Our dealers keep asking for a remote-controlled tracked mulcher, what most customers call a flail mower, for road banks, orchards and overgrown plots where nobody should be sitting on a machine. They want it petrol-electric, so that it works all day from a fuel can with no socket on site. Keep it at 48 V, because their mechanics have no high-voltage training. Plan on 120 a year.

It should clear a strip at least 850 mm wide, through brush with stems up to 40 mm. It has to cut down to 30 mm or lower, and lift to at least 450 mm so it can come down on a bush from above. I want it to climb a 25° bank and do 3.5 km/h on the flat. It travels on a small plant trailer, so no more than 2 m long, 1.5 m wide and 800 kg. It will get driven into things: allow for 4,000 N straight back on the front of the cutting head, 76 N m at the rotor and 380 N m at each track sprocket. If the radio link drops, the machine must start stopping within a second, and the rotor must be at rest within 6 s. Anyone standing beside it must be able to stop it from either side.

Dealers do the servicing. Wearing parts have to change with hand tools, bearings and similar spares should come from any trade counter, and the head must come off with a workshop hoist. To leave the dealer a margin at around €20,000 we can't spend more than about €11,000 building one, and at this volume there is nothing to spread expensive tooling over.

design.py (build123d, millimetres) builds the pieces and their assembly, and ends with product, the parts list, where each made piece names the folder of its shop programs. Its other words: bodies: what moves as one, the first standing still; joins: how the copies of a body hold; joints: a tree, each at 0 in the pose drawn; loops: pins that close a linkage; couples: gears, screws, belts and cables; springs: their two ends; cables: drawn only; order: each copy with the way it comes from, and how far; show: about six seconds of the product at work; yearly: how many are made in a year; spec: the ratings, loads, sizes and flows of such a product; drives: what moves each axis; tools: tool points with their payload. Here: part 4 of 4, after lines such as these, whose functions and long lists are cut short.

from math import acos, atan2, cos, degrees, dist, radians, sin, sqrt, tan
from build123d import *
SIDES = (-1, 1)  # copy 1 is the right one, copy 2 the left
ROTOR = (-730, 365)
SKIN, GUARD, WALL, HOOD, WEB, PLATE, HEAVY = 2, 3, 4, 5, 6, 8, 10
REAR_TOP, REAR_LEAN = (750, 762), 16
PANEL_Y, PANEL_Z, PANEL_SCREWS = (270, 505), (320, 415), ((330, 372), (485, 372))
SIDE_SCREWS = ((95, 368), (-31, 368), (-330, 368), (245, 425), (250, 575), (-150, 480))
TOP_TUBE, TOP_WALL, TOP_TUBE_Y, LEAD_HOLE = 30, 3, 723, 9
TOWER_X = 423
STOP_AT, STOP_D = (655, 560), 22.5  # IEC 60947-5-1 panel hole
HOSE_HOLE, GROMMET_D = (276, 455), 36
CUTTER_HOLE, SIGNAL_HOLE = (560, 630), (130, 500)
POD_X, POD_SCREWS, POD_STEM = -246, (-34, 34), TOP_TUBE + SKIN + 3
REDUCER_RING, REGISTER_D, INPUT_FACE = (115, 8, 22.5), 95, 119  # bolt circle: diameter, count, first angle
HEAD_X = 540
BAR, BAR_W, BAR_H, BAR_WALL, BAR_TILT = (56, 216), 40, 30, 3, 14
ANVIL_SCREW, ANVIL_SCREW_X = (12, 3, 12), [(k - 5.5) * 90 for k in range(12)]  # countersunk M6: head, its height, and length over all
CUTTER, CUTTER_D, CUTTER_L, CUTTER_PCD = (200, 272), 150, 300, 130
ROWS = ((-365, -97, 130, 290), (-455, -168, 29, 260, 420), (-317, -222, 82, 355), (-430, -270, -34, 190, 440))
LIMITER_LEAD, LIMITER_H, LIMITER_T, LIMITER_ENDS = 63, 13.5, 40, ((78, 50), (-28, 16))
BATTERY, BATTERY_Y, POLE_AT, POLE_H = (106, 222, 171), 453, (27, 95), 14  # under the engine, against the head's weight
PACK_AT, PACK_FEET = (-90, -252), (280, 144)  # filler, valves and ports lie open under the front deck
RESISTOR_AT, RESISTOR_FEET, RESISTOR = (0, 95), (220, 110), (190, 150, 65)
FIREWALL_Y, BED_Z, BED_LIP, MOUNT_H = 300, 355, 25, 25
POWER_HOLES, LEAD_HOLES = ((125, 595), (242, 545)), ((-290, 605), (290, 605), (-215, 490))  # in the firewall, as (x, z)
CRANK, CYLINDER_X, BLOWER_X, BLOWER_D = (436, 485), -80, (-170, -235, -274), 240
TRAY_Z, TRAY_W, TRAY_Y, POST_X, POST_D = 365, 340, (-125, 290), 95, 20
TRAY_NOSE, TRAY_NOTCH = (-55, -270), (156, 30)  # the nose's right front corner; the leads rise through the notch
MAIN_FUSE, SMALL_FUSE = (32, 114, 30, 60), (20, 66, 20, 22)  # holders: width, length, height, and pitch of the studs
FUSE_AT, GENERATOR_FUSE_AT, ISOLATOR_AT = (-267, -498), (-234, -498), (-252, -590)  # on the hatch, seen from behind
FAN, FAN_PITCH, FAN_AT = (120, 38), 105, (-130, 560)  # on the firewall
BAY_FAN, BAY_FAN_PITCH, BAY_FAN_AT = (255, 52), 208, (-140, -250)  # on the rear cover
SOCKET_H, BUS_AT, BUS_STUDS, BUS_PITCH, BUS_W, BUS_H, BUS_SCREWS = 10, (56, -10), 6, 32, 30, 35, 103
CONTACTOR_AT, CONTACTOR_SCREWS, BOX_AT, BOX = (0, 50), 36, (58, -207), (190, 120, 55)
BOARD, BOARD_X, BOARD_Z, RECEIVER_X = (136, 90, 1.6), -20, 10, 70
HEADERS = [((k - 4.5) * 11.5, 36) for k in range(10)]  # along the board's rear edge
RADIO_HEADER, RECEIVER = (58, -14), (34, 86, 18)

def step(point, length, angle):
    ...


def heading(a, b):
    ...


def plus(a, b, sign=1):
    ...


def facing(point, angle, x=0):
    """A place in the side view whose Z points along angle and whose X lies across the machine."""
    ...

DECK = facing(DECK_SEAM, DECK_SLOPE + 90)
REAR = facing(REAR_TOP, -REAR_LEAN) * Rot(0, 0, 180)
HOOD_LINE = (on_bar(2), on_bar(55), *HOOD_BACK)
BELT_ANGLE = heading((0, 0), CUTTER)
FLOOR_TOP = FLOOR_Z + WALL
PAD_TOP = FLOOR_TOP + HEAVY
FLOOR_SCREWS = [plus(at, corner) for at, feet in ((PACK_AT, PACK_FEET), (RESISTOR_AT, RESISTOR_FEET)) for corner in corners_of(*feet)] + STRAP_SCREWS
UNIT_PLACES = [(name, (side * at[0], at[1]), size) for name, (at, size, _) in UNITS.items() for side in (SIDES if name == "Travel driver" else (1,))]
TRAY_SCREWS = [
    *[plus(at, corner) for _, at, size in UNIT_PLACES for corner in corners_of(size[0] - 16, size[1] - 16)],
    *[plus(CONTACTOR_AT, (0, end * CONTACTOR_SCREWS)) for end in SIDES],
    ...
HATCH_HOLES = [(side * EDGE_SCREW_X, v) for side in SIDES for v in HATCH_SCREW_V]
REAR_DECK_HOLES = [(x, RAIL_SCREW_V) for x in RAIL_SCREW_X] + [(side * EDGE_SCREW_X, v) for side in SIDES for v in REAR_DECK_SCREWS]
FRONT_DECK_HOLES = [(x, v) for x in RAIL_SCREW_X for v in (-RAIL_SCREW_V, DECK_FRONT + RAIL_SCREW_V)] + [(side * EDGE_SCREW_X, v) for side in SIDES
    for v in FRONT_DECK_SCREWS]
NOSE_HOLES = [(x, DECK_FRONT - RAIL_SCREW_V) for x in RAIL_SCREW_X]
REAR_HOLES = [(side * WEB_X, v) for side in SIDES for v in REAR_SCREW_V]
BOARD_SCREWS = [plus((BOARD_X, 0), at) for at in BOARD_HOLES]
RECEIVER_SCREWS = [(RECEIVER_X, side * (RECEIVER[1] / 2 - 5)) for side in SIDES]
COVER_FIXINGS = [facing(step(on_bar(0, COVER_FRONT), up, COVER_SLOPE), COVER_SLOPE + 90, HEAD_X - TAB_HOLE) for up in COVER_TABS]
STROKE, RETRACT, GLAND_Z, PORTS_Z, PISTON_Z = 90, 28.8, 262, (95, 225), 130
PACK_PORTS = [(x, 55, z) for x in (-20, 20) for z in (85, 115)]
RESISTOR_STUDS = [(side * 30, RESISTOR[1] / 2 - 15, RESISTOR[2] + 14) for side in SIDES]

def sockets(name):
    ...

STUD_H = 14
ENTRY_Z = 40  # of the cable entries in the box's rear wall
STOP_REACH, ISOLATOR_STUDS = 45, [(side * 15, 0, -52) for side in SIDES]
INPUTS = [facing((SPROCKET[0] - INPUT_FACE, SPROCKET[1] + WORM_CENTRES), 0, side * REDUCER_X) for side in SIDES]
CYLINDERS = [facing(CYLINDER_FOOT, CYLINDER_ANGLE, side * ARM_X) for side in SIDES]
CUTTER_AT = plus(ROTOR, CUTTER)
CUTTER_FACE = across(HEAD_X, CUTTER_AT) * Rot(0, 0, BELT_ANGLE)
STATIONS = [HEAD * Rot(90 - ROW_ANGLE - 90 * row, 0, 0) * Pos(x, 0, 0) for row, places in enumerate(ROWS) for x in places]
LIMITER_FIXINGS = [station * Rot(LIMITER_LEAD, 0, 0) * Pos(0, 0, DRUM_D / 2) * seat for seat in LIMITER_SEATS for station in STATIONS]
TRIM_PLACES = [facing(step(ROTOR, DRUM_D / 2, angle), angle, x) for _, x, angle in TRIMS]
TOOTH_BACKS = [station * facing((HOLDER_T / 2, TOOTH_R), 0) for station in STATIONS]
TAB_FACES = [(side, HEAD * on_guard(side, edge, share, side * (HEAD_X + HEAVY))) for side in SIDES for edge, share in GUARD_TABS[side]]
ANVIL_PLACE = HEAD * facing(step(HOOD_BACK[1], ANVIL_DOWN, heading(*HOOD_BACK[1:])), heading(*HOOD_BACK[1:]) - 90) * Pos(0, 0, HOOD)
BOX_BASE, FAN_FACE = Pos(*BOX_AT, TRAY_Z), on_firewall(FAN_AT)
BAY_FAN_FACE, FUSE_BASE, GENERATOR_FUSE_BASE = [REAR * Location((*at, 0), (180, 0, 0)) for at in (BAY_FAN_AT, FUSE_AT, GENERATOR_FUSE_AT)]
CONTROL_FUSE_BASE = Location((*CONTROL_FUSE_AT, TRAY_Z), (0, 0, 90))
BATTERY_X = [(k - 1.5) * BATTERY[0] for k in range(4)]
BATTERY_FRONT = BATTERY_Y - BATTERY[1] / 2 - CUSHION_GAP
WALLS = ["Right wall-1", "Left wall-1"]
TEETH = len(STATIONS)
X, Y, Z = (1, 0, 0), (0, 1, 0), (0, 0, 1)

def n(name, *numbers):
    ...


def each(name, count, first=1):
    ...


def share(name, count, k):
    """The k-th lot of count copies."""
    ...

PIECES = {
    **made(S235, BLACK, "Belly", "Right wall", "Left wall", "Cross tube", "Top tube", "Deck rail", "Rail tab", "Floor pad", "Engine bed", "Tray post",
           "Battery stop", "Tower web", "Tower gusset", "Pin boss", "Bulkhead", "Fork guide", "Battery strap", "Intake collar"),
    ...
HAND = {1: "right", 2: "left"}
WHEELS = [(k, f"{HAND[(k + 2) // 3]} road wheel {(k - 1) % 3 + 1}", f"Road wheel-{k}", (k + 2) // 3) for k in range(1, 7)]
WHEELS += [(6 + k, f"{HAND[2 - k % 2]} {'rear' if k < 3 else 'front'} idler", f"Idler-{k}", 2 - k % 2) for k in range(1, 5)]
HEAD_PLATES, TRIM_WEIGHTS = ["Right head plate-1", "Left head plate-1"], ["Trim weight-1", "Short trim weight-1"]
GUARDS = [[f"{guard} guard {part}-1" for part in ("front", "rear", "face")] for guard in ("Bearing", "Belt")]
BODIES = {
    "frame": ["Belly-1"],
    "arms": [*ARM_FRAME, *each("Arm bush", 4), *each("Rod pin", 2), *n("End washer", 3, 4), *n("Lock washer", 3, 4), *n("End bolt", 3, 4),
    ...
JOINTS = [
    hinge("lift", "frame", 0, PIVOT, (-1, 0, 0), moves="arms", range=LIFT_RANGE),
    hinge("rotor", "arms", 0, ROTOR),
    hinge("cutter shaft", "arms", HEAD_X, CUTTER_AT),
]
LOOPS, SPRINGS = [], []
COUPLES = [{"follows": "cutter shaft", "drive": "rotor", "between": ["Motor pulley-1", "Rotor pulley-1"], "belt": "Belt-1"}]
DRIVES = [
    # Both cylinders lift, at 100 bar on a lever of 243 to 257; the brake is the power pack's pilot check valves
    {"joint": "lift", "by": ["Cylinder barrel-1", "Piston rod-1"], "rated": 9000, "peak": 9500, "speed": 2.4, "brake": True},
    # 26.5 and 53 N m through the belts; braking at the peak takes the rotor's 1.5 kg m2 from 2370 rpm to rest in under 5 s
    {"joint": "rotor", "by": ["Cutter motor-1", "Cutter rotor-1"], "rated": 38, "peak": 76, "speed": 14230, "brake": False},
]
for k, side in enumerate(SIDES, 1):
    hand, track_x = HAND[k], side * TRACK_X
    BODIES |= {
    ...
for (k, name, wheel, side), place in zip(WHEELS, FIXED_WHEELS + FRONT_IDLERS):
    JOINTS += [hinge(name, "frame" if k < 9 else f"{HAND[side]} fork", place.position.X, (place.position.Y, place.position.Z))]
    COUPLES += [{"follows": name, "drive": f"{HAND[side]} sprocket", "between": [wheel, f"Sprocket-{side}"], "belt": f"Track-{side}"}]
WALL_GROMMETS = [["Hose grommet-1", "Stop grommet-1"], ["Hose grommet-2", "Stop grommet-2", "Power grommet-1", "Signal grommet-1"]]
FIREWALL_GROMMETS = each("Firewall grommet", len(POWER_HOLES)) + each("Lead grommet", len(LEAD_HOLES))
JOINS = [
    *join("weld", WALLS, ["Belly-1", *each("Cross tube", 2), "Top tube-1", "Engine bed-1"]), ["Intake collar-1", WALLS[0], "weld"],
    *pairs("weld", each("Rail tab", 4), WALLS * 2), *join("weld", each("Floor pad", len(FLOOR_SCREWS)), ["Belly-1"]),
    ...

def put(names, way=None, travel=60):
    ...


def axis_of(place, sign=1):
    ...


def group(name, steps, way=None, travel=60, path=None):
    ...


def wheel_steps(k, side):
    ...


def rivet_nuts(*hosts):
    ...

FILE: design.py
DOWN, AHEAD = (0, 0, -1), (0, -1, 0)
SHAFT_END = ("End washer", "Lock washer", "End bolt")
UP_DECK, OFF_REAR = axis_of(DECK), axis_of(REAR)
ORDER = [put("Belly-1"), put(["Battery stop-1", *each("Floor pad", len(FLOOR_SCREWS))], Z), put(WALLS[0], (-1, 0, 0)), put("Intake collar-1", X),
         put("Engine bed-1", X, 650), put(WALLS[1], X), put(each("Cross tube", 2), X, 800), put(each("Tray post", 4), Z, 700), put("Top tube-1", Z)]
for k, side in enumerate(SIDES, 1):
    out, back = (side, 0, 0), (-side, 0, 0)
    ORDER += [put(n("Rail tab", k, k + 2), back), put([*n("Pin boss", k, k + 2), f"Tower web-{k}"], out), put(f"Tower gusset-{k}", out),
              put(f"Tower-{k}", out), put(f"Inner beam plate-{k}", out, 80),
              put([*n("Bulkhead", k, k + 2), f"Fork guide-{k}", f"Anchor bar-{k}"], out), put(f"Beam plate-{k}", out), put(f"Fork guide-{k + 2}", Z)]
ORDER += [*rivet_nuts(*WALLS, "Belly-1", "Top tube-1"), put(FIREWALL_GROMMETS, AHEAD, 15),
          {"put": ["Power pack-1"], "path": [(25, 0, 0), (0, 0, 600)]}, put("Brake resistor-1", Z, 600), put(each("Floor bolt", 8), Z, 30)]
for k, side in enumerate(SIDES, 1):
    out, back = (side, 0, 0), (-side, 0, 0)
    fork = [put(f"Fork bar-{k}"), put(f"Fork leg-{k}", back), put(f"Fork leg-{k + 2}", out), put(f"Tension rod-{k}", Y),
            put(f"Fork nut-{k}", AHEAD, 25), put(f"Spring seat-{k}", Y, 300), put(f"Recoil spring-{k}", Y, 300), put(f"Spring seat-{k + 2}", Y, 220),
            put(f"Fork nut-{k + 2}", Y, 160), put(f"Tension nut-{k}", Y, 90)]
    ORDER += group(f"{HAND[k]} fork", fork, AHEAD, 560) + [{"put": n("Tension nut", k + 2), "path": [(0, 50, 0), (0, 0, 100)]}]
    for j, name, _, _ in [wheel for wheel in WHEELS if wheel[3] == k]:
        ORDER += group(name, wheel_steps(j, side), DOWN if j < 9 else AHEAD, 150)
        bolts = share("Axle bolt", 2, j) if j < 9 else share("Idler bolt", 2, k)
        for end, way in enumerate((out, back)):
            ORDER += [put(share("Slide bush", 2, k)[end], way, 15)] * (j > 8) + [put(share("Axle washer", 2, j)[end], way, 15),
                put(bolts[end], way, 55)]
    drive = [put([f"Reducer-{k}", f"Worm wheel-{k}", f"Worm-{k}"]),
             *group(f"{HAND[k]} travel motor", [put([f"Travel motor-{k}", f"Travel rotor-{k}"]), put(f"Worm key-{k}", X, 70)], AHEAD, 70),
             put(share("Travel motor screw", 4, k), AHEAD, 300)]
    ORDER += [{"put": n("Output housing", k), "path": [(-side * 200, 0, 0), (0, 0, 450)]},
              *group(f"{HAND[k]} drive", drive, path=[(-side * 72, 0, 0), (0, 0, 450)]), put(share("Housing screw", REDUCER_RING[1], k), out, 120)]
    key_way = (0, 0, -side)
    ORDER += [*group(f"{HAND[k]} shaft", [put(f"Sprocket shaft-{k}"), put([f"Output bearing inner-{k}", f"Output bearing outer-{k}"], out, 80),
                                          put([f"Reducer key-{k}", f"Sprocket key-{k}"], key_way, 40)], out, 260),
              put(f"Output circlip-{k}", out, 70), *group(f"{HAND[k]} sprocket", [put(f"Sprocket hub-{k}"), put(f"Sprocket-{k}", out, 40)], out, 170),
              put(f"End washer-{k}", out), put(f"Lock washer-{k}", out), put(f"End bolt-{k}", out),
              {"put": n("Track", k), "in_place": "wound"}]  # endless: levered on from the side with the idler run back
ORDER += group("tray", [
    put("Tray-1"), put(["Cutter controller-1", "Generator controller-1", *each("Travel driver", 2), "Converter-1", "Contactor-1", "Control fuse-1",
                        "Bus bar-1", "Fuse bar-1", "Control box-1"], Z),
    put(each("Tray screw", len(TRAY_SCREWS)), Z, 120), put(["Logic board-1", "Receiver-1"], Z),
    put(each("Board screw", len(BOARD_SCREWS + RECEIVER_SCREWS)), Z), put("Box lid-1", Z), put(each("Lid screw", 4), Z)], Z, 400)

ORDER += [put(each("Post screw", 4), Z, 30), put("Fan-1", AHEAD), put(each("Fan screw", 4), AHEAD), put(each("Fan nut", 4), Y, 20),
          put(each("Engine mount", 4), Z, 30), {"put": each("Mount nut", 4), "path": [(0, 0, -45), (0, 400, 0)]}]
OVER_SILL = [(0, 0, 24), (0, 330, 0)]
ORDER += [{"put": names, "path": OVER_SILL} for names in (each("Battery cushion", 2), *[n("Battery", k) for k in range(1, 5)])]
ORDER += [*group("strap", [put("Battery strap-1"), put(each("Battery cushion", 4, 3), AHEAD)], path=OVER_SILL), put(n("Floor bolt", 9, 10), Z, 260),
          put(each("Bed plug", 2), Z, 15),
          put(["Engine-1", "Generator-1", "Tank-1", "Tank cap-1", "Silencer-1", "Heat shield-1", "Air filter-1"], Z, 460),
          put(each("Mounting bolt", 4), Z, 30)]
arm_steps = [put("Arm tube-1"), put("Strut-1", X, 450)]
for k, side in enumerate(SIDES, 1):
    out = (side, 0, 0)
    arm = [put(f"Inner arm plate-{k}"), put([f"Top strip-{k}", *n("Under strip", k, k + 2), f"Arm boss-{k}", f"Tip boss-{k}"], out, 100),
           put(f"Outer arm plate-{k}", out)]
    arm_steps += [put(f"Arm web-{k}", out, 100), *group(f"{HAND[k]} arm", arm, out, 100)]
for k, side in enumerate(SIDES, 1):
    out = (side, 0, 0)
    ORDER += [put(WALL_GROMMETS[k - 1], out, 15), put([f"{HAND[k].title()} side cover-1", f"Side panel-{k}"], out, 15),
              put(share("Side screw", len(SIDE_SCREWS + PANEL_SCREWS), k), out, 20), put(f"Stop button-{k}", out),
              put(f"Switch nut-{k}", (-side, 0, 0), 45)]
for rail in each("Deck rail", 2):
    ORDER += group(rail.lower(), [put(rail), *rivet_nuts(rail)], UP_DECK)
ORDER += [put(["Rear deck-1", "Front deck-1", "Nose cover-1"], Z, 160),
          put(each("Deck screw", len(REAR_DECK_HOLES + FRONT_DECK_HOLES + NOSE_HOLES)), UP_DECK, 20), put(each("Nose screw", 2), AHEAD, 20)]
for k, side in enumerate(SIDES, 1):
    out, back = (side, 0, 0), (-side, 0, 0)
    arm_steps += [put(f"Arm bush-{2 * k - 1}", out, 40), put(f"Arm bush-{2 * k}", back, 40)]
    arm_steps += [put([f"Cylinder barrel-{k}", f"Piston rod-{k}"], axis_of(CYLINDERS[0], -1), 150), put(f"Rod pin-{k}", out, 80),
                  put(f"End washer-{k + 2}", back, 10),
                  put(f"Lock washer-{k + 2}", back, 10), put(f"End bolt-{k + 2}", back, 40)]
ORDER += group("arms", arm_steps, AHEAD, 1300)
for k, side in enumerate(SIDES, 1):
    out, back = (side, 0, 0), (-side, 0, 0)
    ORDER += [put(n("Pivot pin", k, k + 2), out, 125), put(n("Grease nipple", k, k + 2), out, 15), put(n("Pin washer", k, k + 2), back, 15),
              put(n("Pin bolt", k, k + 2), back, 35)]
# The rotor is balanced in two planes to grade G16 on its own stubs, which are marked, taken off, and refitted on their pilots in the head
rotor_steps = [put("Drum-1"), *[put([f"Drum disc-{k}", f"Wrap ring-{k}"], (side, 0, 0)) for k, side in enumerate(SIDES, 1)],
               *[put(f"Balance weight-{k}", (side, 0, 0)) for k, side in enumerate(SIDES, 1)]]
ROW_COPIES = [range(1 + sum(map(len, ROWS[:row])), 1 + sum(map(len, ROWS[:row + 1]))) for row in range(len(ROWS))]
for row in ROW_COPIES:
    rotor_steps += [put(n("Holder", *row), axis_of(STATIONS[row[0] - 1]))]
rotor_steps += [put(name, axis_of(place)) for name, place in zip(TRIM_WEIGHTS, TRIM_PLACES)]
for row in ROW_COPIES:
    rotor_steps += [put(n("Limiter", *row), axis_of(STATIONS[row[0] - 1] * Rot(LIMITER_LEAD, 0, 0))),
                    *[put(n("Limiter screw", *[k + lot for k in row]), axis_of(LIMITER_FIXINGS[row[0] - 1 + lot])) for lot in (0, TEETH)],
                    put(n("Tooth", *row), axis_of(STATIONS[row[0] - 1]), 80),
                    *[put(n(name, *row), axis_of(TOOTH_BACKS[row[0] - 1]), 80) for name in ("Tooth washer", "Tooth bolt")]]
OFF_HOOD = (0, *step((0, 0), 1, heading(*HOOD_LINE[1:3]) + 90))
head_steps = [put("Hood-1"), put("Front bar-1", Z), put(HEAD_PLATES[0], (-1, 0, 0)), put(HEAD_PLATES[1], X),
              put([*each("Head lug", 4), "Strut lug-1"], OFF_HOOD), put("Lifting eye-1", Z),
              put([*each("Guard tab", 3), *n("Guard tab", 7, 8)], (-1, 0, 0)), put([*each("Guard tab", 3, 4), "Jack lug-1"], X),
              *rivet_nuts("Front bar-1"), put("Anvil-1", axis_of(ANVIL_PLACE)),
              put(each("Anvil screw", len(ANVIL_SCREW_X)), axis_of(ANVIL_PLACE, -1), 20),
              *group("rotor", rotor_steps, (0, -0.8, -0.6), 400)]
for k, side in enumerate(SIDES, 1):
    out = (side, 0, 0)
    head_steps += [put(("Idle stub-1", "Drive stub-1")[k - 1], out, 130), put(share("Stub screw", 6, k), out, 130),
                   put(("Floating cartridge-1", "Cartridge-1")[k - 1], out, 90), put(share("Cartridge bolt", 6, k), out, 30),
                   put([f"Rotor bearing inner-{k}", f"Rotor bearing outer-{k}"], out, 90),
                   *group(f"{HAND[k]} skid", [put(f"Skid cheek-{k}"), put(f"Skid-{k}", out)], out), put(share("Skid bolt", 4, k), out)]
TO_ROTOR = (0, *step((0, 0), -1, BELT_ANGLE))
head_steps += [*group("jack", [put("Jack screw-1"), put("Jack nut-1", tuple(-v for v in TO_ROTOR), 50)], TO_ROTOR, 45), put("Rotor circlip-1", X, 70),
               *[put(n(name, 5), (-1, 0, 0)) for name in SHAFT_END],
               {"put": ["Stub key-1"], "path": [(0, 0, -6), (60, 0, 0)]}, put("Rotor pulley-1", X),
               {"put": ["Cutter motor-1", "Cutter rotor-1"], "path": [(-100, 0, 0), (0, 0, 200)]}, put("Motor yoke-1", X, 70),
               put(each("Motor bolt", 4), X),
               put("Motor key-1", tuple(Plane(CUTTER_FACE).x_dir), 20), put("Motor pulley-1", X), *[put(n(name, 6, 7), X) for name in SHAFT_END],
               {"put": each("Belt", 2), "in_place": "wound"}]  # endless: rolled onto the pulleys with the motor slid in
for guard, side in zip(GUARDS, SIDES):
    steps = [put(guard[2]), put(guard[0], (-side, 0, 0)), put(guard[1], (-side, 0, 0), 150)]
    head_steps += group(guard[0][:-8].lower(), steps, (side, 0, 0), 150)
head_steps += [put(n(name, k), axis_of(place), 20) for k, (_, place) in enumerate(TAB_FACES, 1) for name in ("Guard washer", "Guard screw")]
ORDER += group("head", head_steps, AHEAD, 300)
for k, side in enumerate(SIDES, 1):
    out, back = (side, 0, 0), (-side, 0, 0)
    ORDER += [put(share("Head shim", 2, k), DOWN), put(f"Head bolt-{k}", back, 130), put(f"Head washer-{k}", out, 40), put(f"Head nut-{k}", out, 40)]
ORDER += [put("Strut bolt-1", (-1, 0, 0)), put("Strut nut-1", X, 40), put("Motor cover-1", (0, -0.6, 0.8), 200),
          put(each("Motor cover screw", 3), axis_of(facing((0, 0), 180 - BAR_TILT)), 20),
          put(each("Cover top screw", 2), axis_of(COVER_FIXINGS[0]), 20)]
IN_REAR = axis_of(REAR, -1)
ORDER += [*group("rear cover", [put("Rear cover-1"), put("Bay fan-1", IN_REAR), put(each("Bay fan screw", 4), OFF_REAR),
                                put(each("Bay fan nut", 4), IN_REAR)], Y, 120),
          put(each("Rear screw", len(REAR_HOLES)), OFF_REAR, 20), put(["Rear top screw-1", "Antenna-1"], Z, 45), put(each("Antenna screw", 2), Z, 30),
          put("Tail pipe-1", Y, 70),
          *group("hatch", [put("Battery hatch-1"), put(["Isolator-1", "Fuse-1", "Generator fuse-1"], IN_REAR), put("Switch nut-3", OFF_REAR),
                           put(each("Fuse screw", 4), IN_REAR), put(each("Fuse nut", 4), OFF_REAR)], OFF_REAR, 80),
          put(each("Hatch screw", len(HATCH_HOLES)), OFF_REAR, 20)]


# ---- cables and hoses
def lead(d, finish, *corners, body="frame", bend=3.4):
    """A cable round corners, bent at so many diameters; a name among the corners is the body that carries those after it."""
    stops = []
    for corner in corners:
        body, stops = (corner, stops) if isinstance(corner, str) else (body, stops + [(body, Vector(corner))])
    ways = [(b[1] - a[1]).normalized() for a, b in zip(stops, stops[1:])]
    through = [(*stops[0], ways[0])]
    for (on, corner), come, go in zip(stops[1:], ways, ways[1:]):
        back = bend * d * tan(radians(come.get_angle(go)) / 2)
        through += [(on, corner - come * back, come), (on, corner + go * back, go)]
    through += [(*stops[-1], ways[-1])]
    through = through[:1] + [b for a, b in zip(through, through[1:]) if (b[1] - a[1]).dot(a[2]) > 0.5]
    return {"d": d, "finish": finish, "through": [[on, [round(v, 1) for v in at], [round(v, 3) for v in way]] for on, at, way in through]}


def arch(d, finish, a, b, level):
    """From one upright terminal over to another."""
    return lead(d, finish, a, (*a[:2], level), (*b[:2], level), b)


def from_board(header, level, *corners):
    """Up from a header, out through its entry in the control box, and up to that level."""
    x, y = plus(plus(BOX_AT, (BOARD_X, 0)), HEADERS[header])
    out = BOX_AT[1] + BOX[1] / 2 + 22
    return lead(5, "grey rubber", (x, y, BOARD_TOP), (x, y, ENTRY_LEVEL), (x, out, ENTRY_LEVEL), (x, out, level), *corners)


def down_to(terminal, level):
    return (*terminal[:2], level), terminal


def through_firewall(at, before=40, after=40):
    return (at[0], FIREWALL_Y - before, at[1]), (at[0], FIREWALL_Y + after, at[1])


def up_notch(x, level, terminal):
    """Up through the tray's notch, and over to a terminal."""
    return (x, NOTCH_Y, TRAY_Z - 20), (x, NOTCH_Y, level), *down_to(terminal, level)


def past_batteries(lane, z, x):
    """Forward beside the batteries, and inward ahead of them to under the tray's notch."""
    return (lane, BATTERY_FRONT - 18, z), (x, FIREWALL_Y, z)


def slack_from_hatch(lane, z, x):
    """The long way, low round the batteries' front corner: drawn taut, it lets the hatch come off and swing aside."""
    return (lane, BATTERY_FRONT - 20, z), (x, BATTERY_FRONT - 20, z)


def to_pack(x, y, terminal, level):
    """Over the tray's front edge, and down to a terminal under its nose."""
    return (x, y, level), (x, y, 330), *down_to(terminal, 330)


def point(place, *at):
    return tuple((place * Pos(*at)).position)


RED, DARK, BLUE = "#c0281e rubber", "black rubber", "#2f74c8 rubber"
BOARD_TOP, ENTRY_LEVEL, NOTCH_Y = TRAY_Z + BOARD_Z + BOARD[2], TRAY_Z + ENTRY_Z, TRAY_Y[1] - TRAY_NOTCH[1] / 2
CUTTER_UNIT, GENERATOR_UNIT, *DRIVERS, CONVERTER = [[(*plus(at, socket), TRAY_Z + socket[2]) for socket in sockets(name)]
                                                    for name, at, _ in UNIT_PLACES]
MINUS, PLUS = [[(side * BUS_AT[0], BUS_AT[1] + (k - 2.5) * BUS_PITCH, TRAY_Z + BUS_H) for k in range(BUS_STUDS)] for side in SIDES]
POLES = [(x + end * POLE_AT[0], BATTERY_Y + POLE_AT[1], FLOOR_TOP + BATTERY[2] + POLE_H + 8) for x in BATTERY_X for end in SIDES]
FUSE, GENERATOR_FUSE = [[point(base, 0, end * MAIN_FUSE[3] / 2, MAIN_FUSE[2] + STUD_H + 8) for end in SIDES]
                        for base in (FUSE_BASE, GENERATOR_FUSE_BASE)]
CONTROL_FUSE = [point(CONTROL_FUSE_BASE, 0, end * SMALL_FUSE[3] / 2, SMALL_FUSE[2] + STUD_H) for end in SIDES]
ISOLATOR_IN, ISOLATOR_OUT = [point(REAR * Pos(*ISOLATOR_AT), x, y, z - 8) for x, y, z in ISOLATOR_STUDS]
CONTACTOR_IN, CONTACTOR_OUT = [(CONTACTOR_AT[0] + end * 14, CONTACTOR_AT[1], TRAY_Z + 72) for end in SIDES]
PACK = Pos(*PACK_AT, PAD_TOP)
VALVE, FLOAT_VALVE, PUMP_RELAY, PUMP_EARTH = point(PACK, -15, 25, 165), point(PACK, -15, -25, 165), point(PACK, 110, 0, 138), point(PACK, 75, 0, 112)
RESISTOR_MINUS, RESISTOR_PLUS = [point(Pos(*RESISTOR_AT, PAD_TOP), *at) for at in RESISTOR_STUDS]
RECEIVER_TOP = (BOX_AT[0] + RECEIVER_X, BOX_AT[1] + 18, TRAY_Z + BOARD_Z + RECEIVER[2])
TERMINAL_X = HEAD_X - CUTTER_L - 25
HATCH_LOOP = ((270, 420, 334), (304, 420, 230), (304, 505, 230))  # the sleeved plus lead hangs beside the batteries

# Rails
# 48 V, 400 A: four 38 Ah blocks in series. Plus runs through fuse, isolator and contactor to the fuse bar, minus to the bus bar, in 70 mm2.
#   Starter-generator, 190 A, fused 250 A: it charges the batteries ahead of main fuse and isolator, so that either cuts off both sources.
#     Its controller starts, governs and stops the engine, and stops it when the board goes dead.
#   The generator carries the mean load and the batteries the bites: under 46 V the board slows the tracks, under 44 V it eases the cutter.
#   Cutter motor, 237 A, 474 A peak, fused 300 A: cutter controller; 3 x 35 mm2 silicone in a spiral wrap, through the left arm.
#     Its encoder and thermistor have a lead of their own to that controller.
#   Travel motors, 70 A each, 140 A peak, fused 100 A: a servo driver each; 3 x 10 mm2 silicone.
#     Encoder and brake share a lead to the driver, whose brake output releases the brake.
#   Power pack, 20 A, fused 30 A: its own relay; 6 mm2.
#   Brake resistor, 22 kW at 58 V, fused 300 A: on the drives' side of the contactor, it takes the rotor's 46 kJ with the batteries full or
#     cut off. While it brakes, the cutter controller lives on its motor's own current.
# 12 V, 20 A: the converter, fed ahead of the contactor through the control fuse, supplies the fans (1 and 10 A) and the logic board (fused 4 A).
#   The board's lead has a third core that brings it the 48 V rail to measure.
#   Contactor coil 0.3 A, pump relay 0.2 A, solenoids for raise, lower and float 1 A each, one at a time: a low-side switch each on the board.
#   The four controllers: a command and an enable line each from the board.
#   Stop loop: the receiver's stop relay and both stop buttons, in series with the coils' supply, which also gates the enable line.
#     The relay opens at the transmitter's stop button or 0.5 s after the link is lost. Any of them drops the contactor,
#     closes the travel brakes, brakes the rotor and stops the engine, whatever the microcontroller does.
# 5 V, 0.1 A: the board's regulator, for its microcontroller.
# Air: the fan draws it through hatch and nose, over batteries and controllers, into the engine's bay; the blower has its own intake in the
#   right wall; the bay fan blows 0.36 m3/s out at the rear, which carries 11 kW at a rise of 25 K.
# Leads end in booted lugs or keyed plugs and are tied to the tray and at the left arm's knee; lugs, plugs and ties are left out
CABLES = [
    # battery links and main circuit
    *[lead(16, DARK, POLES[k], POLES[k + 1]) for k in (1, 3, 5)],
    lead(16, RED, POLES[-1], *HATCH_LOOP, FUSE[0]), lead(16, RED, GENERATOR_FUSE[0], FUSE[0]), lead(16, RED, FUSE[1], ISOLATOR_IN),
    lead(16, RED, ISOLATOR_OUT, *slack_from_hatch(295, 182, 0), *up_notch(0, 520, CONTACTOR_IN)),
    lead(14, RED, GENERATOR_FUSE[1], *slack_from_hatch(240, 160, -60), *up_notch(-60, 500, GENERATOR_UNIT[4])),
    lead(16, DARK, POLES[0], (-250, BATTERY_Y + 40, 325), *past_batteries(-250, 285, -30), *up_notch(-30, 540, MINUS[5])),
    arch(16, RED, CONTACTOR_OUT, PLUS[1], 500),
    # cutter controller, brake resistor, range extender, converter, fans and pump
    arch(16, RED, PLUS[3], CUTTER_UNIT[1], 505), arch(16, DARK, MINUS[3], CUTTER_UNIT[0], 502),
    *[lead(12, colour, stud_at, (*stud_at[:2], 290), (x, NOTCH_Y, 290), *up_notch(x, level, bar))
      for colour, stud_at, x, level, bar in ((DARK, RESISTOR_MINUS, 30, 560, MINUS[4]), (RED, RESISTOR_PLUS, 60, 530, PLUS[5]))],
    arch(14, DARK, MINUS[4], GENERATOR_UNIT[1], 485),
    lead(20, DARK, (POWER_HOLES[0][0], CRANK[0] - 35, POWER_HOLES[0][1]), (POWER_HOLES[0][0], 245, POWER_HOLES[0][1]),
         *down_to(GENERATOR_UNIT[3], 565)),
    lead(8, DARK, (LEAD_HOLES[2][0], CRANK[0] - BLOWER_D / 2, LEAD_HOLES[2][1]), (LEAD_HOLES[2][0], 200, LEAD_HOLES[2][1]),
         *down_to(GENERATOR_UNIT[0], 490)),
    arch(5, DARK, MINUS[1], CONVERTER[1], 430), arch(5, RED, CONTACTOR_IN, CONTROL_FUSE[1], 462), arch(5, RED, CONTROL_FUSE[0], CONVERTER[0], 445),
    lead(4, "grey rubber", CONVERTER[2], (*CONVERTER[2][:2], 450), (FAN_AT[0] - 45, 120, 450), (FAN_AT[0] - 45, 275, 450),
         point(FAN_FACE, -45, -FAN[0] / 2, 22)),
    lead(6, DARK, CONVERTER[3], (*CONVERTER[3][:2], 520), (200, 60, 565), (280, 205, 565), *through_firewall(plus(LEAD_HOLES[1], (0, 3))),
         (280, 500, 590),
         point(BAY_FAN_FACE, 0, 0, BAY_FAN[1] + 40), point(BAY_FAN_FACE, 0, 0, BAY_FAN[1])),
    lead(6, RED, PLUS[2], (*PLUS[2][:2], 435), (42, -50, 435), (42, -108, 435), (-35, -108, 435),
         *to_pack(-68, -145, PUMP_RELAY, 435)),
    lead(6, DARK, MINUS[0], (*MINUS[0][:2], 425), *to_pack(-82, -145, PUMP_EARTH, 425)),
    # control leads, receiver and antenna
    from_board(0, 450, *down_to(CONVERTER[4], 450)),
    from_board(3, 442, (-35, -20, 442), (-35, 85, 455), *down_to(GENERATOR_UNIT[2], 465)),
    from_board(4, 458, (32, CONTACTOR_AT[1] - 70, 458), *down_to((0, CONTACTOR_AT[1] - 20, TRAY_Z + 58), 458)),
    from_board(5, 465, *down_to(VALVE, 465)),
    from_board(6, 444, *to_pack(-68, -255, (PUMP_RELAY[0] - 9, *PUMP_RELAY[1:]), 444)),
    arch(5, "grey rubber", (PUMP_RELAY[0], PUMP_RELAY[1] - 9, PUMP_RELAY[2]), FLOAT_VALVE, 340),
    from_board(7, 485, (85, 0, 485), *down_to(CUTTER_UNIT[2], 485)),
    arch(4, "grey rubber", (*plus(plus(BOX_AT, (BOARD_X, 0)), RADIO_HEADER), BOARD_TOP), (RECEIVER_TOP[0] + 5, BOX_AT[1] - 15, RECEIVER_TOP[2]), 410),
    lead(3, DARK, RECEIVER_TOP, (*RECEIVER_TOP[:2], ENTRY_LEVEL), (RECEIVER_TOP[0], -125, ENTRY_LEVEL), (RECEIVER_TOP[0], -125, 505),
         (-300, -125, 505), (-300, 60, 555), (-296, 205, 572), *through_firewall(plus(LEAD_HOLES[0], (0, 3))), (-290, TOP_TUBE_Y - 20, 690),
         (POD_X, TOP_TUBE_Y, 712), (POD_X, TOP_TUBE_Y, REAR_TOP[1] + SKIN - POD_STEM)),
    # cutter motor: power, then encoder; each hangs in a loop under the arm, which the lift takes up
    lead(23, DARK, CUTTER_UNIT[3], (*CUTTER_UNIT[3][:2], POWER_HOLES[1][1]), *through_firewall(POWER_HOLES[1], 95, 60),
         (POWER_HOLES[1][0], *CUTTER_HOLE), (398, *CUTTER_HOLE), (398, 440, 622), "arms", (398, 250, 690),
         (398, 50, 595), (398, -80, 665), (398, -225, 645), (398, -335, 590), (398, -432, 640), (TERMINAL_X - 10, -415, 712),
         (TERMINAL_X, *step(CUTTER_AT, 28, 35)), bend=3.2),
    lead(12, DARK, CUTTER_UNIT[4], (*CUTTER_UNIT[4][:2], SIGNAL_HOLE[1]), (240, *SIGNAL_HOLE), (376, *SIGNAL_HOLE), (376, 25, 550), "arms",
         (376, 90, 670), (376, -225, 640), (376, -335, 590), (376, -425, 635), (TERMINAL_X, -428, 625), (TERMINAL_X, *step(CUTTER_AT, 28, -5))),
]
for k, side in enumerate(SIDES):
    # each side: travel driver and motor, stop button, cylinder
    driver, motor = DRIVERS[k][::side], INPUTS[k]
    CABLES += [
        arch(9, RED, PLUS[4 * k], driver[1], 535 - 65 * k), arch(9, DARK, MINUS[1 + k], driver[2], 470 + 50 * k),
        arch(13, DARK, driver[4], point(motor, 0, -77, -170), 523), arch(7, DARK, driver[3], point(motor, 0, -74, -220), 500),
        from_board((2, 8)[k], 470, *down_to(driver[0], 470)),
        from_board((1, 9)[k], 490, (side * 290, 40, 545), (side * 290, 205, 565), *through_firewall(plus(LEAD_HOLES[k], (0, -3))),
                   (side * 295, 560, 600), (side * 295, *STOP_AT), (side * (TOWER_X + PLATE - STOP_REACH), *STOP_AT)),
    ]
    for j, z in enumerate(PORTS_Z):  # 1/4 inch hoses, to the cap end and the rod end
        start, port = point(PACK, *PACK_PORTS[2 * k + j]), (CYLINDERS[k] * Pos(side * 10, 38, z)).position
        lane, level = HOSE_HOLE[0] + 7 - 14 * j, 300 + 20 * j
        CABLES += [lead(13, BLUE, start, (start[0], -140, start[2]), (side * 170, 40 * side - 20, level), (side * 180, lane, level),
                        (side * 180, lane, HOSE_HOLE[1]), (side * (440 + 20 * j), lane, HOSE_HOLE[1]), f"{HAND[k + 1]} barrel",
                        (side * 460, port.Y + 10 * j, port.Z), tuple(port))]

product = {
    "name": "Remote-controlled tracked hybrid mulcher",
    "yearly": 120,
    "pieces": PIECES,
    "bodies": BODIES,
    "joins": JOINS,
    "joints": JOINTS,
    "loops": LOOPS,
    "couples": COUPLES,
    "springs": SPRINGS,
    "drives": DRIVES,
    "cables": CABLES,
    "order": ORDER,
    "show": [
        {"move": {"lift": 10}, "seconds": 1.2},
        {"move": {"lift": -6, "rotor": 720, "right sprocket": 180, "left sprocket": 180}, "seconds": 2},
        {"move": {"rotor": 2520, "right sprocket": 540, "left sprocket": 540}, "seconds": 2, "steady": True},
        {"move": {"lift": 0, "rotor": 2880, "right sprocket": 720, "left sprocket": 360}, "seconds": 1.2},
    ],
    "tools": [{"on": "Hood-1", "at": (0, *ROTOR), "payload_kg": 0}],  # the head is all that it carries
    "spec": {
        "grams": 620000,
        "volts": 48,
        "loads": [{"on": "Front bar-1", "newtons": 4000, "way": Y}, {"joint": "rotor", "newton_metres": 76},
                  {"joint": "right sprocket", "newton_metres": 380}],
    },
}
